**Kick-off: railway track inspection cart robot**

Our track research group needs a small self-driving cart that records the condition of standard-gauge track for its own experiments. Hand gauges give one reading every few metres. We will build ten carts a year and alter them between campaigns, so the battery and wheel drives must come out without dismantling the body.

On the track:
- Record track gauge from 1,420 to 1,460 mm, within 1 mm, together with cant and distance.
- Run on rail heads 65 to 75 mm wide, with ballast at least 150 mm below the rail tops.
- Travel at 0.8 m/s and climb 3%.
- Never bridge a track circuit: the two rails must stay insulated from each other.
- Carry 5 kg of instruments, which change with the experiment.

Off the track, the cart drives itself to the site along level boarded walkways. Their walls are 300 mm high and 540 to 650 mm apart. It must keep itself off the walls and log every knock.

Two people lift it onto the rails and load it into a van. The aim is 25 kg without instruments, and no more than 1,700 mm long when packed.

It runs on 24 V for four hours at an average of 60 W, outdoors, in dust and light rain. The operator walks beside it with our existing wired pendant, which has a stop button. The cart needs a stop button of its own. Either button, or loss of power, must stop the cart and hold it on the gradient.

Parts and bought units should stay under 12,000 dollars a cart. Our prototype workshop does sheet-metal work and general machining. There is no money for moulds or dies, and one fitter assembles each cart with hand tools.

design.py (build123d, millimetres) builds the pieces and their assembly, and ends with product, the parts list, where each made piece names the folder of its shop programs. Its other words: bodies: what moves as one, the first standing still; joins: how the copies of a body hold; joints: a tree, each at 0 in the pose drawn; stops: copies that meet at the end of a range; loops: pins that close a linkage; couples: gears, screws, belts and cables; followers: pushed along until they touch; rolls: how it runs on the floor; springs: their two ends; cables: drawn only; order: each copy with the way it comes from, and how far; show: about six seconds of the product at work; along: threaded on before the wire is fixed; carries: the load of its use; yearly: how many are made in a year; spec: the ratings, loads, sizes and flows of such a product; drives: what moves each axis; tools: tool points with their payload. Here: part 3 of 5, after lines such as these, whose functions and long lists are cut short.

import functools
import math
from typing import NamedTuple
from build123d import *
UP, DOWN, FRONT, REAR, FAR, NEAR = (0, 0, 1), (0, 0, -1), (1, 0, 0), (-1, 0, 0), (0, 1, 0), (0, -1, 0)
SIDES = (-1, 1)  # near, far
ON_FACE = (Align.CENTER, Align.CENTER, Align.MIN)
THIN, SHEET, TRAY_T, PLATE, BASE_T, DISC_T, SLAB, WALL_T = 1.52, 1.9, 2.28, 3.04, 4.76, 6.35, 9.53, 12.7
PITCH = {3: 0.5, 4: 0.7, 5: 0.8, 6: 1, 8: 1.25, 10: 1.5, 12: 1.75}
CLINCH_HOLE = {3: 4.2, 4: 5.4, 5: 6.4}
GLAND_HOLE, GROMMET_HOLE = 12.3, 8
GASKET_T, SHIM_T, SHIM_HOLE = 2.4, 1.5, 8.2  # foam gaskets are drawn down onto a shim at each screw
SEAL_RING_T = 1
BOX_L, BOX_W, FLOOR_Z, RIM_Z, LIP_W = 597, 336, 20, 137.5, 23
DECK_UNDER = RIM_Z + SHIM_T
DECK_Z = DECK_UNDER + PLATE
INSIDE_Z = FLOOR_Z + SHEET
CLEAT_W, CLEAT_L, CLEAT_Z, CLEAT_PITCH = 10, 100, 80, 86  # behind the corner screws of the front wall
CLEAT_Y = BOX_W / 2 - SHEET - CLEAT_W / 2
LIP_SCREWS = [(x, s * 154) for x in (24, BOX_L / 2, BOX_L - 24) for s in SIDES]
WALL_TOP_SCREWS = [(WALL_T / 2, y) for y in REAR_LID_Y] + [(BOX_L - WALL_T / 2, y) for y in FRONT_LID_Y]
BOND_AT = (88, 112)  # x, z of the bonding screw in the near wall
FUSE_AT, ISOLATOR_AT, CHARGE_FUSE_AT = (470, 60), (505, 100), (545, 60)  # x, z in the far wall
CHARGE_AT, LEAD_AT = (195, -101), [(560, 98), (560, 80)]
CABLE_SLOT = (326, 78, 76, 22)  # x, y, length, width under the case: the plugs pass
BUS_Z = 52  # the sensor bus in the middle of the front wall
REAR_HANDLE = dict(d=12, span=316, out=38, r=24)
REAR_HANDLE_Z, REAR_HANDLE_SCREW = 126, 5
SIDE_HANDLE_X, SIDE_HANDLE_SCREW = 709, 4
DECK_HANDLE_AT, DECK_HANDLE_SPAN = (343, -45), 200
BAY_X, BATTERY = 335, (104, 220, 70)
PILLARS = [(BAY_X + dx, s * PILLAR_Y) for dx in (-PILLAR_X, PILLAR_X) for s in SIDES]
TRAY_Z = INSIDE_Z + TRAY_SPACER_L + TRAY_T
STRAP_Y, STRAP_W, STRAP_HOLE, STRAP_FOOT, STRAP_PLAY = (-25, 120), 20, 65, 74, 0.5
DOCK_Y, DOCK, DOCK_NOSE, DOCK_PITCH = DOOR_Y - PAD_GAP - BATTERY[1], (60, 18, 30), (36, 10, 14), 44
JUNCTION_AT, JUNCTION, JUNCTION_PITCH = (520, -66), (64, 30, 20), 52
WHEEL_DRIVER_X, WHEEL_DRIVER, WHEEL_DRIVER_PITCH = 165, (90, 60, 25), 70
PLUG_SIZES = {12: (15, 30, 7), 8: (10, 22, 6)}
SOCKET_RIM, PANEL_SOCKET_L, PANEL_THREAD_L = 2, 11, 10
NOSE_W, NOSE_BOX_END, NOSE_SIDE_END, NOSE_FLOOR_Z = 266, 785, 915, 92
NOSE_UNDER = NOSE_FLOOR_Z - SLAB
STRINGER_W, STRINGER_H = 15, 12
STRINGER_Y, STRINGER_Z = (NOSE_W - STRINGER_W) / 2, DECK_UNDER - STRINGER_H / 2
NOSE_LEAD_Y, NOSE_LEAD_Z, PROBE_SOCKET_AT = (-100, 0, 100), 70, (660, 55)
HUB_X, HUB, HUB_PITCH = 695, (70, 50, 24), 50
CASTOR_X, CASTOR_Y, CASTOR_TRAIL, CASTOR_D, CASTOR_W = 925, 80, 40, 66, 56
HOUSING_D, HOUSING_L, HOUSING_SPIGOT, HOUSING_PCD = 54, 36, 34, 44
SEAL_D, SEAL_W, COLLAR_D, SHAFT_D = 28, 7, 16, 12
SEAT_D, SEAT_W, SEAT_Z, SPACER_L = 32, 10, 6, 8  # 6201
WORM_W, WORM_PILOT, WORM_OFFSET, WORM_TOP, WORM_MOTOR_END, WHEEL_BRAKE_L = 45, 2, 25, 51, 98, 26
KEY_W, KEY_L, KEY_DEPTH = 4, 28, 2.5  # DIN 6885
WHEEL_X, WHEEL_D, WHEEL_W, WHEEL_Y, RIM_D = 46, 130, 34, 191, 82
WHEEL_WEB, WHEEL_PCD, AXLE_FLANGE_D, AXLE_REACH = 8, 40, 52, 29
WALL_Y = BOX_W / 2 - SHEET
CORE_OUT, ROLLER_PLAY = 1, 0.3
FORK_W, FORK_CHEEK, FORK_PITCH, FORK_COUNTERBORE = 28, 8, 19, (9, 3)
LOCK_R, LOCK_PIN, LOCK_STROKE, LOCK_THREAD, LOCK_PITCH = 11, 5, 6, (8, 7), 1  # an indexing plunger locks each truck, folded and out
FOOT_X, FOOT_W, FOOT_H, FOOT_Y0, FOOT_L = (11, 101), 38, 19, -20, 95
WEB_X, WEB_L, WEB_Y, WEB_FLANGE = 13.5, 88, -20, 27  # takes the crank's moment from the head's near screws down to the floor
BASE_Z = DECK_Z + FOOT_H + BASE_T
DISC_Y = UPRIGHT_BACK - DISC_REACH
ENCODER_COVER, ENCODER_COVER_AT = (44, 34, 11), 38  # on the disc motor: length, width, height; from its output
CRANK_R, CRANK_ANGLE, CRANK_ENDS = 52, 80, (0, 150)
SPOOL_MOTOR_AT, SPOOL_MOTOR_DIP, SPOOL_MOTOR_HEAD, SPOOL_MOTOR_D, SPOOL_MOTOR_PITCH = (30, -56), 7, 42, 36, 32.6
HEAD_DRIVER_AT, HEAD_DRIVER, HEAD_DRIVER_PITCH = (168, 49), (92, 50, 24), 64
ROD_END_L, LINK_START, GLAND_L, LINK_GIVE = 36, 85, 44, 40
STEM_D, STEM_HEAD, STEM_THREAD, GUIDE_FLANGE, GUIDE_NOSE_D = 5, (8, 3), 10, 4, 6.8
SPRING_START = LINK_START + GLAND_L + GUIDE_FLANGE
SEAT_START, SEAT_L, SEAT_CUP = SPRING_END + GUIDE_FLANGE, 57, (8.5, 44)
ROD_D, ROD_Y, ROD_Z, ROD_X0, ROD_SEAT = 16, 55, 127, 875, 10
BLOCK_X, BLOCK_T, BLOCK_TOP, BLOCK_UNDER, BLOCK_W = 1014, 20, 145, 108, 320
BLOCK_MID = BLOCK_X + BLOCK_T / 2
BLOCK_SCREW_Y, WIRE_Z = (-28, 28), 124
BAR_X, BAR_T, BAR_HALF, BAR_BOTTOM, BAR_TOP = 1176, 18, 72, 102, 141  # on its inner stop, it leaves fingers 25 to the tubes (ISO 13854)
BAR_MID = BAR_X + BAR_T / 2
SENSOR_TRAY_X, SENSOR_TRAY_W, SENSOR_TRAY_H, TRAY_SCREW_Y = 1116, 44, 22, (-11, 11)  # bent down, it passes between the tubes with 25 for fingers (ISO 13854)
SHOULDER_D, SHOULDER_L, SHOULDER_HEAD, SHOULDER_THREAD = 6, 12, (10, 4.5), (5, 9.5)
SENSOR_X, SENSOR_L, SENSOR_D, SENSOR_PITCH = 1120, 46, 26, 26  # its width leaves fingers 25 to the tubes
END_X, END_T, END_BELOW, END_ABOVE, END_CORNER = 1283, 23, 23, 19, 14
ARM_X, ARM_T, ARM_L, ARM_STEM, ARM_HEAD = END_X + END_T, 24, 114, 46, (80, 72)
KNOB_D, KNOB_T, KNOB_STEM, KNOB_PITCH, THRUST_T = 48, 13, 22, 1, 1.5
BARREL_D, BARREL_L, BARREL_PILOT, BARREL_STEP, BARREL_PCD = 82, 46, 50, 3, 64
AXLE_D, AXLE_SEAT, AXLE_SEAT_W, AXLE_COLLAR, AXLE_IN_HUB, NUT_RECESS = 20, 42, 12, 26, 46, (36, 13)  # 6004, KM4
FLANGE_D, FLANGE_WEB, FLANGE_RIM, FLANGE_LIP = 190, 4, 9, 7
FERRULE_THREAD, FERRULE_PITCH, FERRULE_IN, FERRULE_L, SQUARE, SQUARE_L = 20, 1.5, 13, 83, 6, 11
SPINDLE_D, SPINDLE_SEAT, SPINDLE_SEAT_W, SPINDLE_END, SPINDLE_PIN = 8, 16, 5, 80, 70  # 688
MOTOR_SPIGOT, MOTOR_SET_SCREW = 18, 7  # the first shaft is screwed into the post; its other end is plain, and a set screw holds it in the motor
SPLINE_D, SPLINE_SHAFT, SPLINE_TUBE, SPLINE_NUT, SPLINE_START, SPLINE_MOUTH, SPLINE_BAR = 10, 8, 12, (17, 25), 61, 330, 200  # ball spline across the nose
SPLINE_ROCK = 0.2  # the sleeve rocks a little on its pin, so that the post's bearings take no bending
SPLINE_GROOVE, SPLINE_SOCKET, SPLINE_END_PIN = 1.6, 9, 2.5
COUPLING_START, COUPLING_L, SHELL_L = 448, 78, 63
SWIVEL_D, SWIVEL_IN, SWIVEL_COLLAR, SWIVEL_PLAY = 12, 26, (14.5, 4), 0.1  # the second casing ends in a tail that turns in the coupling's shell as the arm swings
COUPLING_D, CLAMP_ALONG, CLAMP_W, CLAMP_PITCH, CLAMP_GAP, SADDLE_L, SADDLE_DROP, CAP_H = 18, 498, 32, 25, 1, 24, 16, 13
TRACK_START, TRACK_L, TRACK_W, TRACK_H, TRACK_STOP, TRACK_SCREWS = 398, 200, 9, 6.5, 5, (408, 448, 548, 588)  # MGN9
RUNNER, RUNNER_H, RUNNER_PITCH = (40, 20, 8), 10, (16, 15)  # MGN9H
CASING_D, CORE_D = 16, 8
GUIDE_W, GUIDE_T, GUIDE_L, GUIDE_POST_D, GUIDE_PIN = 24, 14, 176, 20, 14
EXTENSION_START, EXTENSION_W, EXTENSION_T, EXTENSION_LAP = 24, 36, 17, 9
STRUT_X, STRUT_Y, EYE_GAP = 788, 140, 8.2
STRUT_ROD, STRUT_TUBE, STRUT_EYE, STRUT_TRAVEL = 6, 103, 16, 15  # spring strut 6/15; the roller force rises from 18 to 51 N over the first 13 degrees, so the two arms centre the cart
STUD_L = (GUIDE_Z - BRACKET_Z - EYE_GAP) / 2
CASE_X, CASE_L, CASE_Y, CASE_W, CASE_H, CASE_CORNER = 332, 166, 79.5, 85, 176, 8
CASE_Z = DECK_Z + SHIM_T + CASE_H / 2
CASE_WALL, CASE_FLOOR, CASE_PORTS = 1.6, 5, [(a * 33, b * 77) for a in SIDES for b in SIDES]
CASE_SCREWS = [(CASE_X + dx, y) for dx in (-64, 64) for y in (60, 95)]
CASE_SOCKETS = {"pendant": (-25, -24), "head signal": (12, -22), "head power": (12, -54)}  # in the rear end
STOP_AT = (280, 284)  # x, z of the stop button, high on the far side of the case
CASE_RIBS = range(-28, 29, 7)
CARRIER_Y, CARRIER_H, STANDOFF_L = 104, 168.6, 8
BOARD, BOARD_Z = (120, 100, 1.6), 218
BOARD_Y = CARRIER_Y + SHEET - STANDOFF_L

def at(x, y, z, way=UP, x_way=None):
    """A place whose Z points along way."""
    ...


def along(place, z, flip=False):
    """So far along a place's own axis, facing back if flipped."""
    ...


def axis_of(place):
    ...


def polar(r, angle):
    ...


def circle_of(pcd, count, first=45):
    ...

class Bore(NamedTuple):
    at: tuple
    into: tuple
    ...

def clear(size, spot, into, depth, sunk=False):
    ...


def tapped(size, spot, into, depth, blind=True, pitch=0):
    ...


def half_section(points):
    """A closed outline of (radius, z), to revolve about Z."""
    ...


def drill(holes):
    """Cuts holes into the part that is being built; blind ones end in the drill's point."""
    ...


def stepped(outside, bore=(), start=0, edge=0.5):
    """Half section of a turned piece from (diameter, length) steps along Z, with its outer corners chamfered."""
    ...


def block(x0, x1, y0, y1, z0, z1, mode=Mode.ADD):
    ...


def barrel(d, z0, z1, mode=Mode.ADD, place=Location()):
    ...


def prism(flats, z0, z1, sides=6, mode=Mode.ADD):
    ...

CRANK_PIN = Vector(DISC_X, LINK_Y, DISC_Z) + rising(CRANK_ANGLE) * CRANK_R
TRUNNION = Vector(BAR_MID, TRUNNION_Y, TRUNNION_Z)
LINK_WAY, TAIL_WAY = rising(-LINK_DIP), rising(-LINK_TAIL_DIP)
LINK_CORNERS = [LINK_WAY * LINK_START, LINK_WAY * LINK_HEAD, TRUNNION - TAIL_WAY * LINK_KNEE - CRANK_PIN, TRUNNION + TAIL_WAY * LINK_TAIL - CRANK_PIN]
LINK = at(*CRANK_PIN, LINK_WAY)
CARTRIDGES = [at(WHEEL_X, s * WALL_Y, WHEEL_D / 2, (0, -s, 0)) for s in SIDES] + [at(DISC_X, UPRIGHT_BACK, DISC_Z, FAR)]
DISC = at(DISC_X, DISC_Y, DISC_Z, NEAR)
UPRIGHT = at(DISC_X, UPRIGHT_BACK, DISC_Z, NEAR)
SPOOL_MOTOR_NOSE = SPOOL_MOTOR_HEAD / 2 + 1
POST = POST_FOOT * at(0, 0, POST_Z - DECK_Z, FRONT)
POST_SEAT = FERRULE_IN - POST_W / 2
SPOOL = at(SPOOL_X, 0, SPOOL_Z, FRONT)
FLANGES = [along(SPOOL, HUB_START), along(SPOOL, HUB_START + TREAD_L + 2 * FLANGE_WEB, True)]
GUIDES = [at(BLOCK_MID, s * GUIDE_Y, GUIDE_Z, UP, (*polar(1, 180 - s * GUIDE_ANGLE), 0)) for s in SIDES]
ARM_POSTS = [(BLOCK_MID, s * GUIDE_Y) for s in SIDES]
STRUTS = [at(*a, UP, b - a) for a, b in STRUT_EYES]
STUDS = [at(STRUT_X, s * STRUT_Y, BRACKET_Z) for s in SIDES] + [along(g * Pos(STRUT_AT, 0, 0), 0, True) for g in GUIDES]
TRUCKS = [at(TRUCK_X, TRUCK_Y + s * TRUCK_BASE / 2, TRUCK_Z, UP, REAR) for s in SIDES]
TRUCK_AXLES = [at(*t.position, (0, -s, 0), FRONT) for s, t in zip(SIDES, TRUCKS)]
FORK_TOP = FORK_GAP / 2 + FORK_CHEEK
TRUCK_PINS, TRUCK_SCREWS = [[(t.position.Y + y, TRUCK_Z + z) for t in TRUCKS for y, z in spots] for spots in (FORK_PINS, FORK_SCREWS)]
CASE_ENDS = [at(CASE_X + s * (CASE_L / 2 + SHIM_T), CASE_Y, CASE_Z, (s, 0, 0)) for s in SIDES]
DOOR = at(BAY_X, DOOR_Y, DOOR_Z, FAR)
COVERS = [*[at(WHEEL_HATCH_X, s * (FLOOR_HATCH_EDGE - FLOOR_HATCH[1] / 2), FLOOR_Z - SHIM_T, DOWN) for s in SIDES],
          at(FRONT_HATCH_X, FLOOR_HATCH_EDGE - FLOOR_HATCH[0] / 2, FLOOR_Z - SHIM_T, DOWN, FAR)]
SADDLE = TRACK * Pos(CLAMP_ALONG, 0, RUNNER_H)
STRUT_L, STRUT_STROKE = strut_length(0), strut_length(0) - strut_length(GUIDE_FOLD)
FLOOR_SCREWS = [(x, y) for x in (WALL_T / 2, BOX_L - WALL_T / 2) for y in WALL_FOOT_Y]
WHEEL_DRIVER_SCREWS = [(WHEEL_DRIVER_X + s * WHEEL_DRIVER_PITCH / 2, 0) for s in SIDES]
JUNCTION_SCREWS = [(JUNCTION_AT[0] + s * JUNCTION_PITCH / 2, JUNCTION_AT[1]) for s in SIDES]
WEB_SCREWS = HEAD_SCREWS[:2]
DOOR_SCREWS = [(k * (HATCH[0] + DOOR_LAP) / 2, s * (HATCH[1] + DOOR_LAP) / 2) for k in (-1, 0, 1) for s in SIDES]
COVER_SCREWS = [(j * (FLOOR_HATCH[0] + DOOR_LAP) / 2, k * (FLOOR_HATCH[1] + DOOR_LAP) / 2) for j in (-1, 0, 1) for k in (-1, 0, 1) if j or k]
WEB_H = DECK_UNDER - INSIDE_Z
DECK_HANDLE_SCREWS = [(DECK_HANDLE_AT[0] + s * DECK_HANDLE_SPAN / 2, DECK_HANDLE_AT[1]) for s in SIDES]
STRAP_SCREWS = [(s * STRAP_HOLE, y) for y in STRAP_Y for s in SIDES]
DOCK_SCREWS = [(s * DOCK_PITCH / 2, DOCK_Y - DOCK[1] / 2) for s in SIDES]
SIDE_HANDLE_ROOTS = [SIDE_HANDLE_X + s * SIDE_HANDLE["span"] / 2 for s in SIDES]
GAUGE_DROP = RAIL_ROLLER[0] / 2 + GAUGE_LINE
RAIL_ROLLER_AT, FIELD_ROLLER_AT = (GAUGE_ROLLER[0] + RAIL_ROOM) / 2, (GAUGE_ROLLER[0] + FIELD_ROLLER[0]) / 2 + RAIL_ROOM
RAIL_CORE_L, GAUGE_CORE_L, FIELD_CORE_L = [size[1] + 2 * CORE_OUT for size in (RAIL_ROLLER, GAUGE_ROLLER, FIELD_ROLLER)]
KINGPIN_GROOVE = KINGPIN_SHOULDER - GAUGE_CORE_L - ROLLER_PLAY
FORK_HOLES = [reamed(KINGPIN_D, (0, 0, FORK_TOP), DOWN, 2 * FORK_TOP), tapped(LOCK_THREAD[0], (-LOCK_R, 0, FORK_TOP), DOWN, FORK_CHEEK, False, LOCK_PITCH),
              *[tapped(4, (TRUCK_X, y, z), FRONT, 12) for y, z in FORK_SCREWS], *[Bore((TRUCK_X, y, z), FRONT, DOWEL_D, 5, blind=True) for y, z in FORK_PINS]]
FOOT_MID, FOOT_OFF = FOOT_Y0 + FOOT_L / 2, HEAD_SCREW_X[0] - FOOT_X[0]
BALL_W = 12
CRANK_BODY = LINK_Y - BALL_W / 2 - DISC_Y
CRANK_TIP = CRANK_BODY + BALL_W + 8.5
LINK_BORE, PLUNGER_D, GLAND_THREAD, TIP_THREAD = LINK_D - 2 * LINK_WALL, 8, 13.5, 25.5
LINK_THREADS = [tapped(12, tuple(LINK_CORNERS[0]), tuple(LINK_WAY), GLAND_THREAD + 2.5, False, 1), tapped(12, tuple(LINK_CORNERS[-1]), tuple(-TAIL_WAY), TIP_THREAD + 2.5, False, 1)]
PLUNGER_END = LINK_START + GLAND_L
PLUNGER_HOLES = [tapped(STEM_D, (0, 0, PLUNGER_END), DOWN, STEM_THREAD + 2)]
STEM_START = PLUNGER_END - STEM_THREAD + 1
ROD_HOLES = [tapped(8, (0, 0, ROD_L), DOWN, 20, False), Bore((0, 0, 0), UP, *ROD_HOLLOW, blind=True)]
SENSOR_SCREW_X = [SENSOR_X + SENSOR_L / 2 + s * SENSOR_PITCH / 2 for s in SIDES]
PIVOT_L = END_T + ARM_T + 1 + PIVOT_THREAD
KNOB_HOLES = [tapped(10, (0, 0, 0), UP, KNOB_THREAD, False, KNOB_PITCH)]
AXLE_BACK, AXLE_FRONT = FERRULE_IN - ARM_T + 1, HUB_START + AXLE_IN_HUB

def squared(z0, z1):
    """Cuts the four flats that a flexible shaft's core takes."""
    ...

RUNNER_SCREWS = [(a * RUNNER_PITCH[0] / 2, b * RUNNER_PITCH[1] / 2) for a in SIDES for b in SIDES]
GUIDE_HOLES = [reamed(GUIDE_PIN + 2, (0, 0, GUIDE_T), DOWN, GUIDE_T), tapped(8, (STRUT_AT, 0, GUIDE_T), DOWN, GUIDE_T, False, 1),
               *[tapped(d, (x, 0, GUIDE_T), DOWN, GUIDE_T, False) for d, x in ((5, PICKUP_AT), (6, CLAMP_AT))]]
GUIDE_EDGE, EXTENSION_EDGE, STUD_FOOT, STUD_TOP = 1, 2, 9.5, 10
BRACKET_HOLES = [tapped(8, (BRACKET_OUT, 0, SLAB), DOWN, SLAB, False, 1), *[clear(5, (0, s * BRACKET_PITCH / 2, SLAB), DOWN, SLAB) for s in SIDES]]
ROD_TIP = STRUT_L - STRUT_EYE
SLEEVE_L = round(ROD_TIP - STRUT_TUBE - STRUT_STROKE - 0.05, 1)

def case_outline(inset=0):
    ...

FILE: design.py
# ---------------------------------------------------------------- standard parts

CAP_HEAD = {3: (5.5, 2.5), 4: (7, 3), 5: (8.5, 4), 6: (10, 5), 8: (13, 6)}  # diameter, key
BUTTON_HEAD = {3: (5.7, 2), 4: (7.6, 2.5), 5: (9.5, 3), 6: (10.5, 4), 8: (14, 5)}
HEX_HEAD = {5: (8, 3.5)}  # across flats, height
NUT = {4: (7, 3.2), 6: (10, 5.2), 8: (13, 6.8), 10: (16, 8.4), 12: (18, 10.8)}  # across flats, height
WASHER = {6: (6.4, 12, 1.6), 8: (8.4, 16, 1.6), 10: (10.5, 20, 2)}
BEARINGS = {"6201": (SHAFT_D, SEAT_D, SEAT_W), "6004": (AXLE_D, AXLE_SEAT, AXLE_SEAT_W), "688": (SPINDLE_D, SPINDLE_SEAT, SPINDLE_SEAT_W)}


def ring(bore, outside, length, start=0, edge=0):
    with BuildPart() as part:
        revolve(stepped([(outside, length)], [(bore, length)], start, edge), Axis.Z)
    return part.part


def turned(outside, bore=(), start=0, edge=0.5):
    with BuildPart() as part:
        revolve(stepped(outside, bore, start, edge), Axis.Z)
    return part.part


def screw(norm, d, length):
    r, tip = d / 2, min(0.12 * d, 0.6)
    if norm == "ISO4762":
        (head, key), top = CAP_HEAD[d], d
        outline = [(r, 0), (head / 2, 0), (head / 2, 0.9 * top), (0.45 * head, top)]
    elif norm == "ISO7380":
        (head, key), top = BUTTON_HEAD[d], 0.55 * d
        outline = [(r, 0), (head / 2, 0), (head / 2, 0.15 * top), (0.45 * head, 0.45 * top), (0.35 * head, 0.8 * top), (0.62 * key, top)]
    elif norm == "ISO10642":
        key, top, outline = BUTTON_HEAD[d][1], 0, [(r, -0.62 * d), (1.12 * d, 0)]
    else:
        key, top, outline = d / 2, 0, [(r, 0)]
    with BuildPart() as part:
        revolve(half_section([(0, -length), (r - tip, -length), (r, tip - length), *outline, (0, top)]), Axis.Z)
        if norm == "ISO4017":
            prism(HEX_HEAD[d][0], 0, HEX_HEAD[d][1])
        elif norm != "ROD":
            prism(key, top - 0.6 * key, top, mode=Mode.SUBTRACT)
    return part.part


def nut(norm, d):
    flats, high = NUT[d][0], d / 2 if norm == "ISO4035" else 0.8 * d if norm == "DIN1587" else NUT[d][1]
    with BuildPart() as part:
        prism(flats, 0, high)
        if norm == "ISO10511":
            barrel(0.94 * flats, high, high + 1.8)
        if norm == "DIN1587":
            barrel(0.94 * flats, high, 2 * d - 0.47 * flats)
            with Locations((0, 0, 2 * d - 0.47 * flats)):
                Sphere(0.465 * flats)
        barrel(d, 0, 1.2 * d if norm == "DIN1587" else 2 * d, Mode.SUBTRACT)
    return part.part


def gland():
    with BuildPart() as part:
        revolve(half_section([(3.25, -8), (6, -8), (6, 5.5), (8.3, 5.5), (8.3, 16.5), (6, 22), (3.25, 22)]), Axis.Z)
        prism(15, 0, 3.5)
        barrel(6.5, -8, 22, Mode.SUBTRACT)
    return part.part


def shoulder_screw():
    with BuildPart() as part:
        revolve(stepped([SHOULDER_THREAD, (SHOULDER_D, SHOULDER_L), SHOULDER_HEAD], start=-SHOULDER_L - SHOULDER_THREAD[1], edge=0.3), Axis.Z)
        prism(3, SHOULDER_HEAD[1] - 2.5, SHOULDER_HEAD[1], mode=Mode.SUBTRACT)
    return part.part


def e_clip():
    with BuildPart() as part:
        revolve(stepped([(12, 0.7)], [(6, 0.7)], edge=0), Axis.Z)
        block(0, 7, -2.6, 2.6, 0, 0.7, Mode.SUBTRACT)
    return part.part


@functools.cache
def standard(name):
    """A standard part, by its name."""
    norm, size = name.split()
    d, length, *_ = [float(v) for v in size.lstrip("M").split("x")] + [0]
    if norm in ("ISO4762", "ISO7380", "ISO10642", "ISO4017", "ISO4026", "ROD"):
        return screw(norm, d, length)
    if norm in ("ISO4032", "ISO4035", "ISO10511", "DIN1587"):
        return nut(norm, d)
    if norm == "CLINCH":
        return turned([(CLINCH_HOLE[d], 0.9), ({4: 7.9, 5: 8.7}[d], 2)], [(d, 2.9)], -0.9, 0)
    return {"ISO7089": lambda: ring(*WASHER[d]), "ISO2338": lambda: turned([(d, length)], edge=d / 10), "STANDOFF": lambda: ring(d, CLINCH_HOLE[d], length),
            "GLAND": gland, "DIN6799": e_clip}[norm]()


def bearing_ring(name, inner):
    bore, outside, width = BEARINGS[name]
    race = bore + 0.32 * (outside - bore)
    return ring(bore, race, width, edge=0.3) if inner else ring(race + 0.6, outside, width, edge=0.3)


def flanged_bush(bore, outside, length, flange):
    return turned([(flange, 1), (outside, length)], [(bore + 0.05, length + 1)], -1, 0.3)


def key(width, length, open_end=False):
    """DIN 6885, lying on the floor of its keyway."""
    with BuildPart() as part:
        with BuildSketch(Plane.YZ):
            with Locations((0, length / 2)):
                SlotOverall(length - 0.04, width - 0.02, rotation=90)
            if open_end:
                with Locations((0, 0.75 * length)):
                    Rectangle(width - 0.02, length / 2)
        extrude(amount=width)
    return part.part


def circlip(groove=7.6, outside=9.6, t=0.8):
    """The spindle's has no lugs: it turns inside the ferrule's nose."""
    with BuildPart() as part:
        revolve(stepped([(outside, t)], [(groove, t)], edge=0), Axis.Z)
        block(0, outside, -0.5, 0.5, 0, t, Mode.SUBTRACT)
    return part.part


def locknut():
    with BuildPart() as part:
        revolve(stepped([(32, 5), (26, 1)], [(AXLE_D, 6)], edge=0.3), Axis.Z)
        with PolarLocations(16, 4):
            Box(4, 4, 14, mode=Mode.SUBTRACT)
    return part.part


# ---------------------------------------------------------------- bought units

WORM_HOLES = [tapped(4, (x, y, s * WORM_W / 2), (0, 0, -s), 12) for s in SIDES for x, y in circle_of(HOUSING_PCD, 4)]
SPOOL_MOTOR_TAPS = [tapped(4, (x, y, SPOOL_MOTOR_D / 2), DOWN, 9) for x, y in circle_of(SPOOL_MOTOR_PITCH * math.sqrt(2), 4)]
MOTOR_BOSS = SPOOL_MOTOR_D / 2 - 1
SPOOL_MOTOR_THREAD = tapped(5, (SPOOL_MOTOR_NOSE + MOTOR_SET_SCREW, -MOTOR_BOSS, 0), FAR, MOTOR_BOSS - MOTOR_SPIGOT / 2 + 0.5, False)
CASE_TAPS = [*[tapped(4, (x, y, s * CASE_L / 2), (0, 0, -s), 12) for s in SIDES for x, y in CASE_PORTS],
             *[tapped(4, (y - CASE_Y, -CASE_H / 2, x - CASE_X), FAR, CASE_FLOOR, False) for x, y in CASE_SCREWS]]
ROD_END_TAP = [tapped(8, (ROD_END_L, 0, 0), REAR, 17)]
DECK_HANDLE = dict(d=8, span=DECK_HANDLE_SPAN, out=24, r=9)
FORWARD = at(0, 0, 0, FRONT)


def base_taps(pitch):
    return [tapped(4, (s * pitch / 2, 0, 0), UP, 9) for s in SIDES]


HEAD_DRIVER_HOLES = [clear(4, (s * HEAD_DRIVER_PITCH / 2, 0, 0), UP, HEAD_DRIVER[2]) for s in SIDES]
RUNNER_TAPS = [tapped(3, (x, y, 0), DOWN, 3.2, False) for x, y in RUNNER_SCREWS]
TRACK_SEAT = 3

# Sockets of each box, by the lead that they take: the plug's thread, and the place on the box
WHEEL_SOCKETS = {n: (size, at(x, s * 14, WHEEL_DRIVER[2])) for size, x, pair in ((12, 30, ("wheel power", "wheel signal")), (12, -8, ("near motor", "far motor")), (8, -32, ("near encoder", "far encoder")))
                 for n, s in zip(pair, SIDES)}
JUNCTION_SOCKETS = {n: (12, at(s * 14, 0, JUNCTION[2])) for n, s in zip(("charge", "supply"), SIDES)}
HEAD_SOCKETS = {"disc motor": (12, at(-2, 0, HEAD_DRIVER[2])), "disc encoder": (8, at(-20, 14, HEAD_DRIVER[2])),
                **{n: (size, at(x, HEAD_DRIVER[1] / 2, HEAD_DRIVER[2] / 2, FAR)) for n, size, x in (("spool motor", 12, -18), ("spool encoder", 8, -36))},
                **{n: (8, at(-HEAD_DRIVER[0] / 2, y, HEAD_DRIVER[2] / 2, REAR)) for n, y in (("outer limit", 16), ("inner limit", 0))}}
HUB_SOCKETS = {n: (8, at(x, y, HUB[2] / 2, way)) for n, x, y, way in (("hub bus", -HUB[0] / 2, 0, REAR), ("hub wire", HUB[0] / 2, 0, FRONT), ("hub probe", -15, HUB[1] / 2, FAR),
                                                                      ("hub near", 17, -HUB[1] / 2, NEAR), ("hub far", 17, HUB[1] / 2, FAR))}
POWER_LEADS = ("supply", "charge", "wheel power", "head power", "near motor", "far motor", "disc motor", "spool motor")
PANEL_TAP = tapped(12, (0, 0, PANEL_SOCKET_L), DOWN, PLUG_SIZES[12][2] + 1, False, 1)


def mouth(size, place):
    return along(place, PLUG_SIZES[size][2] + 1)


def socket_taps(sockets):
    return [tapped(size, tuple(mouth(size, p).position), tuple(-axis_of(p)), PLUG_SIZES[size][2] + 1, False, 1) for size, p in sockets.values()]


def worm_gearmotor(brake=0, cover=None):
    with BuildPart() as case:
        with BuildSketch() as side:
            with Locations((0, 10)):
                RectangleRounded(62, 82, 9)
            with Locations((40, WORM_OFFSET)):
                RectangleRounded(44, 2 * (WORM_TOP - WORM_OFFSET), 3)
        extrude(amount=WORM_W / 2, both=True)
        revolve(at(0, WORM_OFFSET, 0, FRONT) * stepped([(44, WORM_MOTOR_END + brake - 60)], start=60, edge=3), Axis((0, WORM_OFFSET, 0), FRONT))
        revolve(stepped([(SEAT_D - 0.04, WORM_W + 2 * WORM_PILOT)], [(27, WORM_W + 2 * WORM_PILOT)], -WORM_W / 2 - WORM_PILOT, 0.3), Axis.Z)
        if cover:
            with BuildSketch(Plane.XZ.offset(-WORM_TOP)):
                with Locations((ENCODER_COVER_AT, 0)):
                    RectangleRounded(*cover[:2], 4)
            extrude(amount=-cover[2], taper=15)
        barrel(20.1, -WORM_W, WORM_W, Mode.SUBTRACT)
        drill(WORM_HOLES)
    return case.part


def worm_output():
    with BuildPart() as output:
        revolve(stepped([(18, WORM_PILOT), (20, WORM_W), (18, WORM_PILOT)], [(SHAFT_D + 0.02, WORM_W + 2 * WORM_PILOT)], -WORM_W / 2 - WORM_PILOT, 0.3), Axis.Z)
        block(0, SHAFT_D / 2 + 1.8, -KEY_W / 2, KEY_W / 2, -WORM_W, WORM_W, Mode.SUBTRACT)
    return output.part


def spool_gearmotor():
    with BuildPart() as case:
        Box(SPOOL_MOTOR_HEAD, SPOOL_MOTOR_HEAD, SPOOL_MOTOR_D)
        fillet(case.edges().filter_by(Axis.Z), 3)
        revolve(stepped([(SPOOL_MOTOR_D, 42), (35, 55), (SPOOL_MOTOR_D, 25)], start=SPOOL_MOTOR_D / 2), Axis.Z)  # reducer, motor, brake and encoder
        barrel(26, 0, SPOOL_MOTOR_NOSE + FERRULE_IN, place=FORWARD)
        barrel(10, 0, MOTOR_BOSS, place=at(SPOOL_MOTOR_NOSE + MOTOR_SET_SCREW, 0, 0, NEAR))
        barrel(12.1, 8, 40, Mode.SUBTRACT, FORWARD)
        barrel(MOTOR_SPIGOT, SPOOL_MOTOR_NOSE, 40, Mode.SUBTRACT, FORWARD)
        drill([*SPOOL_MOTOR_TAPS, SPOOL_MOTOR_THREAD])
    return case.part


def spool_motor_output():
    with BuildPart() as output:
        barrel(12, 8.1 - SPOOL_MOTOR_NOSE, 0)
        barrel(SPINDLE_D, 0, SQUARE_L)
        squared(0, SQUARE_L)
    return output.part


def ferrule(length, plain=False):
    end = [(MOTOR_SPIGOT - 0.05, FERRULE_IN)] if plain else [(15.8, 5), (FERRULE_THREAD, FERRULE_IN - 5)]
    with BuildPart() as part:
        revolve(stepped([*end, (18, length - FERRULE_IN)], [(13.1, 15.1), (CORE_D + 0.5, length - 15.1)], edge=0.3), Axis.Z)
        prism(21, FERRULE_IN, min(FERRULE_IN + 8, length))
        barrel(13.1, 0, 15.1, Mode.SUBTRACT)
        barrel(CORE_D + 0.5, 0, length, Mode.SUBTRACT)
        for z in range(FERRULE_IN + 30, length - 4, 9):  # crimps
            revolve(stepped([(20, 2)], [(17, 2)], z, 0), Axis.Z, mode=Mode.SUBTRACT)
    return part.part


def core_end():
    with BuildPart() as part:
        barrel(13, 2, 15)
        prism(SQUARE + 0.1, 2, SQUARE_L + 0.5, 4, Mode.SUBTRACT)
    return part.part


SWIVEL_START = SHELL_L - SWIVEL_IN


def brass_coupling():
    with BuildPart() as part:
        revolve(stepped([(21, 6), (24, 5), (22, 8), (25, 8), (COUPLING_D, SHELL_L - SWIVEL_PLAY - 27)], edge=0.8), Axis.Z)
        barrel(12.1, 0, 2, Mode.SUBTRACT)
        barrel(13.1, 2, 30.1, Mode.SUBTRACT)
        barrel(CORE_D + 0.5, 0, SHELL_L, Mode.SUBTRACT)
        barrel(SWIVEL_COLLAR[0] + SWIVEL_PLAY, SWIVEL_START - SWIVEL_PLAY / 2, SWIVEL_START + SWIVEL_COLLAR[1] + SWIVEL_PLAY / 2, Mode.SUBTRACT)
        barrel(SWIVEL_D, SWIVEL_START, SHELL_L, Mode.SUBTRACT)
    return part.part


def coupling_swivel():
    with BuildPart() as part:
        revolve(stepped([SWIVEL_COLLAR, (SWIVEL_D - SWIVEL_PLAY, SWIVEL_IN - SWIVEL_COLLAR[1]), (COUPLING_D, COUPLING_L - SHELL_L)], start=SWIVEL_START), Axis.Z)
        prism(20, SHELL_L, COUPLING_L - 7)
        barrel(CORE_D + 0.5, 0, COUPLING_L, Mode.SUBTRACT)
    return part.part


SPLINE_END = COUPLING_START - 1
SPLINE_END_PIN_AT = SPLINE_END - SPLINE_SOCKET / 2


def coupling_spindle():
    with BuildPart() as part:
        revolve(stepped([(12, SPLINE_SOCKET + 3.1), (13, 27.9)], start=-SPLINE_SOCKET - 1), Axis.Z)
        barrel(SPLINE_SHAFT, -SPLINE_SOCKET - 1, -1, Mode.SUBTRACT)
        barrel(SPLINE_END_PIN, -7, 7, Mode.SUBTRACT, Pos(0, 0, SPLINE_END_PIN_AT - COUPLING_START) * FORWARD)
    return part.part


def spline_sleeve():
    nut = SPLINE_MOUTH - SPLINE_NUT[1]
    with BuildPart() as part:
        revolve(stepped([(SPLINE_D - SPLINE_ROCK, SPINDLE_END + 1 - SPLINE_START), (SPLINE_TUBE, nut - SPINDLE_END - 1), SPLINE_NUT], start=SPLINE_START), Axis.Z)
        barrel(SPLINE_TUBE - 3, SPINDLE_END + 8, nut, Mode.SUBTRACT)
        barrel(SPLINE_SHAFT + 0.05, nut, SPLINE_MOUTH, Mode.SUBTRACT)
        for s in SIDES:  # the two rows of balls
            barrel(SPLINE_GROOVE - 0.05, nut, SPLINE_MOUTH, place=Pos(0, s * SPLINE_SHAFT / 2, 0))
        barrel(3, -5, 5, Mode.SUBTRACT, Pos(0, 0, SPINDLE_PIN) * FORWARD)
    return part.part


def spline_bar():
    with BuildPart() as part:
        barrel(SPLINE_SHAFT - 0.01, SPLINE_BAR, SPLINE_END)
        for s in SIDES:
            barrel(SPLINE_GROOVE, SPLINE_BAR, SPLINE_END, Mode.SUBTRACT, Pos(0, s * SPLINE_SHAFT / 2, 0))
        barrel(SPLINE_END_PIN, -5, 5, Mode.SUBTRACT, Pos(0, 0, SPLINE_END_PIN_AT) * FORWARD)
    return part.part


def guide_track():
    end = TRACK_START + TRACK_L
    with BuildPart() as part:
        block(TRACK_START, end, -TRACK_W / 2, TRACK_W / 2, 0, TRACK_H)
        for x in (TRACK_START, end - TRACK_STOP):
            block(x, x + TRACK_STOP, -TRACK_W / 2, TRACK_W / 2, 0, RUNNER_H - 0.5)
        for x in TRACK_SCREWS:
            barrel(3.5, 0, TRACK_H, Mode.SUBTRACT, Pos(x, 0, 0))
            barrel(6, TRACK_SEAT, TRACK_H, Mode.SUBTRACT, Pos(x, 0, 0))
    return part.part


def guide_runner():
    with BuildPart() as part:
        Box(*RUNNER, align=(Align.CENTER, Align.CENTER, Align.MAX))
        block(-RUNNER[0], RUNNER[0], -TRACK_W / 2 - 0.02, TRACK_W / 2 + 0.02, -RUNNER_H, TRACK_H - RUNNER_H + 0.02, Mode.SUBTRACT)
        drill(RUNNER_TAPS)
    return part.part


def rod_end():
    with BuildPart() as part:
        revolve(stepped([(24, 9)], start=-4.5, edge=1), Axis.Z)
        barrel(9, 8, 16, place=FORWARD)
        barrel(12.5, 14, ROD_END_L, place=FORWARD)
        Sphere(8, mode=Mode.SUBTRACT)
        drill(ROD_END_TAP)
    return part.part


def rod_end_ball():
    with BuildPart() as part:
        Sphere(7.96)
        Box(20, 20, BALL_W, mode=Mode.INTERSECT)
        Cylinder(4.01, 20, mode=Mode.SUBTRACT)
    return part.part


WHEEL_MID = WHEEL_Y - WALL_Y - AXLE_REACH


def tyre(d, rim_d, width, shoulder, start):
    with BuildPart() as part:
        revolve(stepped([(d, width)], [(rim_d, width)], start, 0), Axis.Z)
        fillet(part.edges().filter_by(GeomType.CIRCLE).sort_by(SortBy.RADIUS)[-2:], shoulder)
    return part.part


def wheel_rim():
    inner, outer, r = WHEEL_MID - WHEEL_W / 2, WHEEL_MID + WHEEL_W / 2, RIM_D / 2
    with BuildPart() as part:
        revolve(half_section([(0, 6.5), (SHAFT_D / 2, 6.5), (SHAFT_D / 2, 0), (r - 8, 0), (r - 5, inner), (r, inner), (r, outer), (r - 4, outer), (r - 9, WHEEL_WEB), (0, WHEEL_WEB)]), Axis.Z)
        drill([clear(5, (x, y, WHEEL_WEB), DOWN, WHEEL_WEB) for x, y in circle_of(WHEEL_PCD, 6, 0)])
    return part.part


CASTOR_AXLE = at(CASTOR_TRAIL, 0, CASTOR_D / 2 - NOSE_UNDER, FAR)


def castor_stem():
    with BuildPart() as part:
        revolve(stepped([(12, 5.5), (44, 5), (10, 22)], start=-14.5), Axis.Z)
        prism(19, -4, 0)
    return part.part


def castor_fork():
    z, half = CASTOR_AXLE.position.Z, CASTOR_W / 2 + 1
    with BuildPart() as part:
        with BuildSketch(Plane.XZ) as leg:
            Polygon((-22, -12), (CASTOR_TRAIL - 9, z - 9), (CASTOR_TRAIL + 9, z - 9), (CASTOR_TRAIL + 14, -12), align=None)
            fillet(leg.vertices().group_by(Axis.Y)[0], 7)
        extrude(amount=half + 3, both=True)
        block(-30, 60, -half, half, z - 20, -15, Mode.SUBTRACT)
        barrel(48, -12, -9.05)
        barrel(12.1, -15, 0, Mode.SUBTRACT)
        barrel(8, -half - 3, half + 3, place=CASTOR_AXLE)
        for s in SIDES:
            barrel(13, -2.5, 2.5, place=along(CASTOR_AXLE, s * (half + 5.5)))
    return part.part


def truck_roller(size, core):
    d, width, bore, core_d = size
    return ring(bore, core_d, width + 2 * CORE_OUT, -width / 2 - CORE_OUT, 0.3) if core else ring(core_d + 0.1, d, width, -width / 2, 1)


LOCK_HEX, LOCK_COLLAR, LOCK_KNOB = (10, 4), (6, 2), [(14, 6), (21, 9)]
LOCK_CHAMBER = 2 - LOCK_THREAD[1]


def lock_body():
    with BuildPart() as part:
        revolve(stepped([LOCK_THREAD], start=-LOCK_THREAD[1], edge=0), Axis.Z)
        prism(LOCK_HEX[0], 0, LOCK_HEX[1])
        barrel(LOCK_PIN + 0.05, -LOCK_THREAD[1], LOCK_HEX[1], Mode.SUBTRACT)
        barrel(LOCK_COLLAR[0] + 0.1, LOCK_CHAMBER, LOCK_CHAMBER + LOCK_COLLAR[1] + LOCK_STROKE, Mode.SUBTRACT)
    return part.part


def lock_pin():
    tip = -LOCK_THREAD[1] - LOCK_STROKE
    return turned([(LOCK_PIN, LOCK_CHAMBER - tip), LOCK_COLLAR, (LOCK_PIN, LOCK_HEX[1] - LOCK_CHAMBER - LOCK_COLLAR[1]), *LOCK_KNOB], start=tip)


PISTON_END, PISTON_L = STRUT_TUBE - 8, 4
STRUT_THREAD = tapped(5, (ROD_TIP, 0, 0), FRONT, 8, False)


def strut_tube():
    with BuildPart() as part:
        barrel(15, -4, 4)
        barrel(8, 5, STRUT_EYE + 1, place=FORWARD)
        revolve(FORWARD * stepped([(15, STRUT_TUBE - STRUT_EYE)], start=STRUT_EYE, edge=1.5), Axis.X)
        barrel(STRUT_ROD + 0.1, PISTON_END, STRUT_TUBE, Mode.SUBTRACT, FORWARD)
        barrel(12.1, PISTON_END - PISTON_L - STRUT_TRAVEL, PISTON_END, Mode.SUBTRACT, FORWARD)
        barrel(8.05, -5, 5, Mode.SUBTRACT)
    return part.part


def strut_rod():
    with BuildPart() as part:
        barrel(12, PISTON_END - PISTON_L, PISTON_END, place=FORWARD)
        barrel(STRUT_ROD, PISTON_END, ROD_TIP, place=FORWARD)
        barrel(STRUT_THREAD.d, ROD_TIP, ROD_TIP + 6.5, place=FORWARD)
    return part.part


def strut_eye():
    with BuildPart() as part:
        barrel(10, ROD_TIP, STRUT_L - 8, place=FORWARD)
        barrel(8, STRUT_L - 8, STRUT_L - 5, place=FORWARD)
        barrel(15, -4, 4, place=Pos(STRUT_L, 0, 0))
        barrel(8.05, -5, 5, Mode.SUBTRACT, Pos(STRUT_L, 0, 0))
        drill([STRUT_THREAD])
    return part.part


def equipment_case():
    slot_x = CARRIER_Y + SHEET / 2 - CASE_Y
    with BuildPart() as case:
        with BuildSketch():
            add(case_outline())
            add(case_outline(CASE_WALL), mode=Mode.SUBTRACT)
            with Locations(*[(0, s * (CASE_H - CASE_FLOOR) / 2) for s in SIDES]):
                Rectangle(CASE_W - 2 * CASE_CORNER - 4, CASE_FLOOR)
            with Locations(*[(x * 1.04, y * 1.02) for x, y in CASE_PORTS]):
                Circle(6.2)
            with Locations(*[(slot_x, s * (CARRIER_H / 2 - 3.8)) for s in SIDES]):
                Rectangle(SHEET + 0.4, 8, mode=Mode.SUBTRACT)
            with Locations(*[(s * CASE_W / 2, y) for s in SIDES for y in (-58, -38, -18)], (-CASE_W / 2, 58), (-CASE_W / 2, 64)):  # flutes
                Rectangle(1.2, 2, mode=Mode.SUBTRACT)
            with Locations(*[(x, CASE_H / 2) for x in CASE_RIBS]):
                Rectangle(3, 2, mode=Mode.SUBTRACT)
        extrude(amount=CASE_L / 2, both=True)
        with BuildSketch(Plane.XZ.offset(CASE_H / 2)):
            with Locations((CABLE_SLOT[1] - CASE_Y, CABLE_SLOT[0] - CASE_X)):
                SlotOverall(*CABLE_SLOT[2:], rotation=90)
        extrude(amount=-CASE_FLOOR, mode=Mode.SUBTRACT)
        drill([*CASE_TAPS, Bore((CASE_W / 2, STOP_AT[1] - CASE_Z, STOP_AT[0] - CASE_X), REAR, 22.3, CASE_WALL)])
    return case.part


def finned_box(size, holes, sockets):
    length, width, high = size
    with BuildPart() as box:
        Box(length, width, high, align=ON_FACE)
        fillet(box.edges().filter_by(Axis.X).group_by(Axis.Z)[-1], 2)
        with Locations(*[(0, s * width / 2, z) for s in SIDES for z in range(4, high - 3, 5)]):
            Box(length - 6, 3, 2, mode=Mode.SUBTRACT)
        for thread, place in sockets.values():
            barrel(thread + 2 * SOCKET_RIM, -2, PLUG_SIZES[thread][2] + 1, place=place)
        drill(holes + socket_taps(sockets))
    return box.part


def panel_socket():
    with BuildPart() as part:
        revolve(stepped([(12, PANEL_THREAD_L), (12 + 2 * SOCKET_RIM, PANEL_SOCKET_L)], start=-PANEL_THREAD_L), Axis.Z)
        prism(17, 0, 2.5)
        drill([PANEL_TAP])
    return part.part


def keyed_plug(size):
    grip, length, thread = PLUG_SIZES[size]
    return turned([(size, thread), (grip, 0.4 * length), (0.9 * grip, 0.4 * length), (0.6 * grip, 0.2 * length)], start=-thread)


def battery():
    end, (nose_w, nose_l, nose_h) = BATTERY[1] / 2, DOCK_NOSE
    with BuildPart() as pack:
        Box(*BATTERY, align=ON_FACE)
        fillet(pack.edges().filter_by(Axis.Y), 4)
        with Locations((0, -end, DOCK[2] / 2)):
            Box(nose_w + 0.4, 2 * nose_l + 0.4, nose_h + 0.4, mode=Mode.SUBTRACT)
        block(-35, 35, end - 20, end, 10, 28, Mode.SUBTRACT)  # finger grip
        block(-35, 35, end - 20, end - 5, 28, 38, Mode.SUBTRACT)
    return pack.part


def battery_dock():
    with BuildPart() as dock:
        Box(*DOCK, align=ON_FACE)
        with Locations((0, (DOCK[1] + DOCK_NOSE[1]) / 2, DOCK[2] / 2)):
            Box(*DOCK_NOSE)
        chamfer(dock.edges().group_by(Axis.Y)[-1], 1.5)
        drill(base_taps(DOCK_PITCH))
    return dock.part


def isolator():
    with BuildPart() as part:
        block(-15, 15, -9, 9, -26, 0)
        barrel(12, 0, 11)
        barrel(5, 11, 28)
    return part.part


def wire_sensor():
    height = WIRE_Z - BAR_BOTTOM
    with BuildPart() as part:
        block(0, SENSOR_L, -11, 11, 0, height - 6)
        revolve(at(0, 0, height, FRONT) * stepped([(SENSOR_D, SENSOR_L)], edge=3), Axis((0, 0, height), FRONT))
        drill([tapped(4, (x - SENSOR_X, 0, 0), UP, 9) for x in SENSOR_SCREW_X])
    return part.part


def plug(flats, length):
    """A round plug with eight-sided grip rings, on which it lies."""
    with BuildPart() as part:
        revolve(stepped([(0.6 * flats, 0.16 * length), (0.78 * flats, 0.34 * length), (0.9 * flats, 0.38 * length), (0.75 * flats, 0.12 * length)], edge=1), Axis.Z)
        for z0, z1 in ((0.1, 0.2), (0.46, 0.54), (0.66, 0.84)):
            prism(flats, z0 * length, z1 * length, 8)
        barrel(0.6 * flats, 0.92 * length, length, Mode.SUBTRACT)
    return part.part


def pad(size):
    with BuildPart() as part:
        Box(*size, align=ON_FACE)
    return part.part


def grommet(bore):
    return turned([(9.6, 2), (GROMMET_HOLE, PLATE), (12, 2)], [(bore, PLATE + 4)], -2, 0.6)


# ---------------------------------------------------------------- where each copy stands

def pattern(place, spots, z=0, flip=False):
    return [along(place * Pos(x, y, 0), z, flip) for x, y in spots]


def each(places, z, flip=False):
    return [along(p, z, flip) for p in places]


def flat(spots, z, way=UP):
    return [at(x, y, z, way) for x, y in spots]


def far_wall(spot, y=BOX_W / 2, way=FAR):
    return at(spot[0], y, spot[1], way)


def threads(holes):
    return [{"male": False, "d": h.d, "pitch": h.pitch, "from": list(h.at), "to": list(Vector(h.at) + Vector(h.into) * h.depth)} for h in holes if h.kind == "tap"]


def male(d, z0, z1, pitch=0):
    return [{"male": True, "d": d, "pitch": pitch or PITCH[d], "from": [0, 0, z0], "to": [0, 0, z1]}]


def female(d, z0, z1, pitch=0):
    return [{**male(d, z0, z1, pitch)[0], "male": False}]


AL, AL_SHEET, LAMINATE, C45, STAINLESS, ACETAL = "aluminium 6061-T6", "aluminium 5052-H32", "phenolic laminate", "steel C45", "stainless steel 303", "acetal (POM)"
BRIGHT, BROWN, BLUE, BLACK = "aluminium", "#b9782f plastic", "#3d5a80 paint", "black plastic"
CRANK_PIN_PLACE = at(CRANK_PIN.X, DISC_Y, CRANK_PIN.Z, FAR)
ROD_END_PLACE = at(*CRANK_PIN, FAR, LINK_WAY)
TRUNNION_PLACE = at(*TRUNNION, NEAR, TAIL_WAY)
PIVOT = at(END_X, 0, ROD_Z, FRONT)
TUBES = [at(BLOCK_X + BLOCK_T, s * ROD_Y, ROD_Z, FRONT) for s in SIDES]
BOARD_PLACE = at(CASE_X, BOARD_Y, BOARD_Z, NEAR)
WHEEL_DRIVER_PLACE, JUNCTION_PLACE, HEAD_DRIVER_PLACE, HUB_PLACE = at(WHEEL_DRIVER_X, 0, INSIDE_Z), at(*JUNCTION_AT, INSIDE_Z), at(*HEAD_DRIVER_AT, BASE_Z), at(HUB_X, 0, INSIDE_Z)

PANEL_SOCKETS = {**{n: CASE_ENDS[0] * Pos(x, -y, PLATE) for n, (x, y) in CASE_SOCKETS.items()}, "probe": far_wall(PROBE_SOCKET_AT, NOSE_W / 2 + SHEET), "bus": at(BOX_L - WALL_T, 0, BUS_Z, REAR),
                 **{n: at(NOSE_BOX_END + WALL_T, y, NOSE_LEAD_Z, FRONT) for n, y in zip(("near pickup", "wire", "far pickup"), NOSE_LEAD_Y)}}
MOUTHS = {**{n: (12, along(p, PANEL_SOCKET_L)) for n, p in PANEL_SOCKETS.items()},
          **{n: (size, box * mouth(size, p)) for box, sockets in ((WHEEL_DRIVER_PLACE, WHEEL_SOCKETS), (JUNCTION_PLACE, JUNCTION_SOCKETS), (HEAD_DRIVER_PLACE, HEAD_SOCKETS), (HUB_PLACE, HUB_SOCKETS))
             for n, (size, p) in sockets.items()}}
LEADS = {"Large plug": [n for n in MOUTHS if n in POWER_LEADS], **{piece: [n for n in MOUTHS if n not in POWER_LEADS and MOUTHS[n][0] == size] for piece, size in (("Signal plug", 12), ("Small plug", 8))}}
PANEL_LEADS = {"Panel socket": [n for n in PANEL_SOCKETS if n not in POWER_LEADS], "Power socket": [n for n in PANEL_SOCKETS if n in POWER_LEADS]}
STRAPS = [at(BAY_X, y, TRAY_Z, UP, FAR) for y in STRAP_Y]
STOP_BUTTON = far_wall(STOP_AT, CASE_Y + CASE_W / 2)
SLEEVE_PINS = [*flat([(BLOCK_MID, y) for y in BLOCK_SCREW_Y], NOSE_FLOOR_Z, DOWN), *flat([(BLOCK_MID, s * STRINGER_Y) for s in SIDES], DECK_UNDER - STRINGER_H)]
SWITCH_SPOTS = [polar(CRANK_R, a) for a in CRANK_ENDS]
SQUEEZE = (GASKET_T - SHIM_T) / 2
LOCKS = [t * Pos(-LOCK_R, 0, FORK_TOP) for t in TRUCKS]
RAIL_ROLLERS, GAUGE_ROLLERS = each(TRUCK_AXLES, RAIL_ROLLER_AT), each(TRUCKS, -GAUGE_DROP, True)
FIELD_ROLLERS = [along(at(*p.position, DOWN), GAUGE_DROP) for p in each(TRUCK_AXLES, FIELD_ROLLER_AT)]

# name: material, finish, places, threads
MADE = {
    "Tub": (AL_SHEET, BRIGHT, [at(0, 0, FLOOR_Z)]),
    "Rear wall": (LAMINATE, BROWN, [at(0, 0, INSIDE_Z, FRONT)]),
    "Front wall": (LAMINATE, BROWN, [at(BOX_L, 0, INSIDE_Z, REAR, NEAR)]),
    "Lid gasket": ("foam", "black rubber", [at(0, 0, RIM_Z - SQUEEZE)]),
    "Deck": (AL_SHEET, BRIGHT, [at(0, 0, DECK_UNDER)]),
    "Rear handle": (AL_SHEET, BRIGHT, [at(0, 0, REAR_HANDLE_Z, REAR)]),
    "Side handle": (AL_SHEET, BRIGHT, [at(SIDE_HANDLE_X, -NOSE_W / 2 - SHEET, STRINGER_Z, NEAR)]),
    "Battery tray": (AL_SHEET, BRIGHT, [at(BAY_X, 0, TRAY_Z - TRAY_T)]),
    "Battery strap": (AL_SHEET, BRIGHT, STRAPS),
    "Pillar": (AL, BRIGHT, flat(PILLARS, TRAY_Z)),
    "Nose tub": (AL_SHEET, BRIGHT, [at(0, 0, FLOOR_Z)]),
    "Stringer": (AL, BRIGHT, [at(BOX_L, s * STRINGER_Y, STRINGER_Z) for s in SIDES]),
    "Nose floor": (LAMINATE, BROWN, [at(BOX_L, 0, NOSE_UNDER)]),
    "Nose wall": (LAMINATE, BROWN, [at(NOSE_BOX_END, 0, INSIDE_Z, FRONT)]),
    "Bearing housing": (AL, BRIGHT, CARTRIDGES),
    "Bearing spacer": (STAINLESS, "stainless steel", each(CARTRIDGES, SEAT_Z + SEAT_W)),
    "Wheel axle": (C45, "zinc steel", CARTRIDGES[:2]),
    "Disc shaft": (C45, "zinc steel", CARTRIDGES[2:]),
    "Head foot": (AL, BRIGHT, [at(x, FOOT_MID, DECK_Z + k * FOOT_H) * Rot(0, 180 * k, 0) for k, x in enumerate(FOOT_X)]),
    "Head base": (AL_SHEET, BRIGHT, [at(0, 0, BASE_Z - BASE_T)]),
    "Head upright": (AL_SHEET, BRIGHT, [UPRIGHT]),
    "Head band": (AL_SHEET, BRIGHT, [along(UPRIGHT, SLAB)]),
    "Crank disc": (AL, BRIGHT, [DISC]),
    "Disc rim": (AL, BRIGHT, [along(DISC, -PLATE)]),
    "Disc cap": (STAINLESS, "stainless steel", [along(DISC, DISC_T)]),
    "Crank pin": (STAINLESS, "stainless steel", [CRANK_PIN_PLACE], male(8, CRANK_BODY + BALL_W - 1, CRANK_TIP)),
    "Link tube": (AL, "#94979c paint", [at(*CRANK_PIN)], threads(LINK_THREADS)),
    "Link plunger": (STAINLESS, "stainless steel", [LINK], male(8, ROD_END_L - 14, ROD_END_L + 6) + threads(PLUNGER_HOLES)),
    "Link gland": ("phosphor bronze", "bronze", [along(LINK, LINK_START)], male(12, 1.5, GLAND_THREAD, 1)),
    "Link spring": ("spring steel", "steel", [along(LINK, SPRING_START)]),
    "Spring seat": (STAINLESS, "stainless steel", [along(LINK, SEAT_START)]),
    "Link tip": (ACETAL, BLACK, [at(*(CRANK_PIN + LINK_CORNERS[-1]), TAIL_WAY)], male(12, -TIP_THREAD, -1.5, 1)),
    "Trunnion": (STAINLESS, "stainless steel", [TRUNNION_PLACE]),
    "Cross block": (AL, BRIGHT, [at(BLOCK_X, 0, ROD_Z, FRONT)]),
    "Guide tube": (AL, BRIGHT, TUBES),
    "Guide rod": ("hardened shaft steel", "chrome", [at(ROD_X0, s * ROD_Y, ROD_Z, FRONT) for s in SIDES], threads(ROD_HOLES)),
    "Carriage bar": (AL, BRIGHT, [at(BAR_X, 0, ROD_Z, FRONT)]),
    "Sensor tray": (AL_SHEET, BRIGHT, [at(SENSOR_TRAY_X, 0, BAR_BOTTOM - SHEET)]),
    "Casing rest": (ACETAL, "#3f6fd0 plastic", [at(BAR_MID, 0, BAR_TOP)]),
    "End bar": (AL, BLUE, [PIVOT]),
    "Pivot pin": ("alloy steel 42CrMo4", "zinc steel", [PIVOT], male(10, END_T + ARM_T + 1, PIVOT_L, KNOB_PITCH)),
    "Clamp knob": (AL, BRIGHT, [along(PIVOT, END_T + ARM_T + THRUST_T)], threads(KNOB_HOLES)),
    "End arm": (AL, BLUE, [along(PIVOT, END_T)]),
    "Spool housing": (AL, BRIGHT, [SPOOL]),
    "Spool axle": (C45, "zinc steel", [SPOOL], male(AXLE_D, AXLE_BACK, -BARREL_STEP + 0.5, 1)),
    "Axle spacer": (AL, BRIGHT, [along(SPOOL, AXLE_SEAT_W - BARREL_STEP)]),
    "Spool hub": (AL, BRIGHT, [FLANGES[0]]),
    "Spool flange": (AL, "#3c3c40 paint", FLANGES),
    "Wear ring": (ACETAL, "#303032 plastic", each(FLANGES, FLANGE_WEB)),
    "Shaft post": (AL, BRIGHT, [POST]),
    "Spindle": (C45, "zinc steel", [POST]),
    "Spindle spacer": (AL, BRIGHT, [along(POST, POST_SEAT + SPINDLE_SEAT_W)]),
    "Arm post": (AL, BRIGHT, flat(ARM_POSTS, DECK_Z)),
    "Guide arm": (AL, BLUE, GUIDES, threads(GUIDE_HOLES)),
    "Arm extension": (AL, BLUE, each(GUIDES, GUIDE_T - EXTENSION_LAP)),
    "Strut stud": (C45, "zinc steel", STUDS, male(8, -STUD_FOOT, -1.5, 1) + male(6, STUD_L + EYE_GAP + 1.5, STUD_L + EYE_GAP + STUD_TOP)),
    "Case end": (AL_SHEET, "#c9cbcc paint", CASE_ENDS[1:]),
    "Board carrier": (AL_SHEET, BRIGHT, [at(CASE_X, CARRIER_Y + SHEET, CASE_Z, NEAR)]),
    "Control board": ("FR4", "green plastic", [BOARD_PLACE]),
    "Nose sill": (AL, BRIGHT, [at(BOX_L + STRINGER_H / 2, 0, INSIDE_Z + STRINGER_W / 2)]),
    "Strut bracket": (AL, BRIGHT, [at(STRUT_X, s * STRINGER_Y, DECK_Z, UP, (0, s, 0)) for s in SIDES], threads(BRACKET_HOLES)),
    "Strut sleeve": (AL, BRIGHT, [along(s * FORWARD, ROD_TIP - SLEEVE_L) for s in STRUTS]),
    "Case gasket": ("foam", "black rubber", [at(0, 0, DECK_Z - SQUEEZE)]),
    "End gasket": ("foam", "black rubber", each(CASE_ENDS, -SHIM_T - SQUEEZE)),
    "Case back": (AL_SHEET, "#c9cbcc paint", CASE_ENDS[:1]),
    "Battery door": (AL_SHEET, BRIGHT, [DOOR]),
    "Door gasket": ("foam", "black rubber", [along(DOOR, -SHIM_T - SQUEEZE)]),
    "Head web": (AL_SHEET, BRIGHT, [at(WEB_X, WEB_Y, INSIDE_Z + WEB_H / 2, FAR)]),
    "Corner cleat": (AL, BRIGHT, flat([(BOX_L - WALL_T - CLEAT_W / 2, s * CLEAT_Y) for s in SIDES], CLEAT_Z)),
    "Link stem": ("stainless steel 304", "stainless steel", [along(LINK, STEM_START)], male(STEM_D, 0, STEM_THREAD)),
    "Spring guide": ("phosphor bronze", "bronze", [along(LINK, PLUNGER_END), along(LINK, SEAT_START, True)]),
    "Guide bearer": (AL, BRIGHT, [at(0, 0, BLOCK_TOP)]),
    "Coupling saddle": (AL, BRIGHT, [SADDLE]),
    "Coupling cap": (AL, BRIGHT, [along(POST, CLAMP_ALONG - SLAB / 2)]),
    "Floor cover": (AL_SHEET, BRIGHT, COVERS),
    "Cover gasket": ("foam", "black rubber", each(COVERS, -SHIM_T - SQUEEZE)),
    "Truck fork": (AL, BRIGHT, TRUCKS, threads(FORK_HOLES)),
    "Truck axle": (AL, BRIGHT, TRUCK_AXLES),
    "Kingpin": (STAINLESS, "stainless steel", TRUCKS),
}

# Threads that have no lock nut take medium threadlocker, and screws through the skin of box and case take sealant under the head. Neither is listed as a join
# name: standard part, places
STANDARD = {
    "Lip nut": ("CLINCH M4", flat(LIP_SCREWS, RIM_Z - SHEET, DOWN)),
    "Lip screw": ("ISO7380 M4x10", flat(LIP_SCREWS, DECK_Z)),
    "Lid screw": ("ISO7380 M4x16", flat(WALL_TOP_SCREWS, DECK_Z)),
    "Floor screw": ("ISO7380 M4x12", flat(FLOOR_SCREWS, FLOOR_Z, DOWN)),
    "Bonding screw": ("ISO7380 M4x8", [far_wall(BOND_AT, -BOX_W / 2, NEAR)]),
    "Bonding nut": ("ISO10511 M4", [far_wall(BOND_AT, -WALL_Y)]),
    "Wheel driver screw": ("ISO7380 M4x8", flat(WHEEL_DRIVER_SCREWS, FLOOR_Z, DOWN)),
    "Rear handle screw": ("ISO4762 M5x20", [at(WALL_T, s * REAR_HANDLE["span"] / 2, REAR_HANDLE_Z, FRONT) for s in SIDES]),
    "Fork screw": ("ISO7380 M4x20", [at(WALL_T - FORK_COUNTERBORE[1], y, z, FRONT) for y, z in TRUCK_SCREWS]),
    "Kingpin clip": ("DIN6799 6", each(TRUCKS, KINGPIN_GROOVE - 0.72)),
    "Field roller screw": ("ISO4762 M6x45", each(FIELD_ROLLERS, FIELD_CORE_L / 2)),
    "Side handle screw": ("ISO7380 M4x25", [at(x, STRINGER_W - NOSE_W / 2, STRINGER_Z, FAR) for x in SIDE_HANDLE_ROOTS]),
    "Deck handle screw": ("ISO7380 M4x12", flat(DECK_HANDLE_SCREWS, DECK_UNDER, DOWN)),
    "Panel nut": ("ISO4035 M12x1.5", [far_wall(FUSE_AT, WALL_Y, NEAR), far_wall(CHARGE_FUSE_AT, WALL_Y, NEAR), far_wall(ISOLATOR_AT)]),
    "Gland": ("GLAND M12", [at(*CHARGE_AT, DECK_Z)], "chrome"),
    "Gland nut": ("ISO4035 M12x1.5", [at(*CHARGE_AT, DECK_UNDER, DOWN)]),
    "Socket nut": ("ISO4035 M12x1.5", [*[along(PANEL_SOCKETS[n], -PLATE, True) for n in CASE_SOCKETS], along(PANEL_SOCKETS["probe"], -SHEET, True)]),
    "Junction screw": ("ISO7380 M4x8", flat(JUNCTION_SCREWS, FLOOR_Z, DOWN)),
    "Pillar screw": ("ISO7380 M5x35", flat(PILLARS, FLOOR_Z, DOWN)),
    "Hanger screw": ("ISO4762 M8x16", flat(PILLARS, DECK_Z + SEAL_RING_T), "blackened steel"),
    "Strap screw": ("ISO7380 M4x10", flat([(BAY_X + x, y) for x, y in STRAP_SCREWS], TRAY_Z - TRAY_T, DOWN)),
    "Strap nut": ("ISO10511 M4", flat([(BAY_X + x, y) for x, y in STRAP_SCREWS], TRAY_Z + THIN)),
    "Dock screw": ("ISO7380 M4x10", flat([(BAY_X + x, y) for x, y in DOCK_SCREWS], TRAY_Z - TRAY_T, DOWN)),
    "Door nut": ("CLINCH M4", pattern(DOOR, DOOR_SCREWS, -SHIM_T - SHEET, True)),
    "Door screw": ("ISO7380 M4x10", pattern(DOOR, DOOR_SCREWS, SHEET)),
    "Cover nut": ("CLINCH M4", [p for c in COVERS for p in pattern(c, COVER_SCREWS, -SHIM_T - SHEET, True)]),
    "Cover screw": ("ISO7380 M4x8", [p for c in COVERS for p in pattern(c, COVER_SCREWS, THIN)]),
    "Web nut": ("CLINCH M4", flat(WEB_SCREWS, INSIDE_Z + THIN)),
    "Web screw": ("ISO7380 M4x8", flat(WEB_SCREWS, FLOOR_Z, DOWN)),
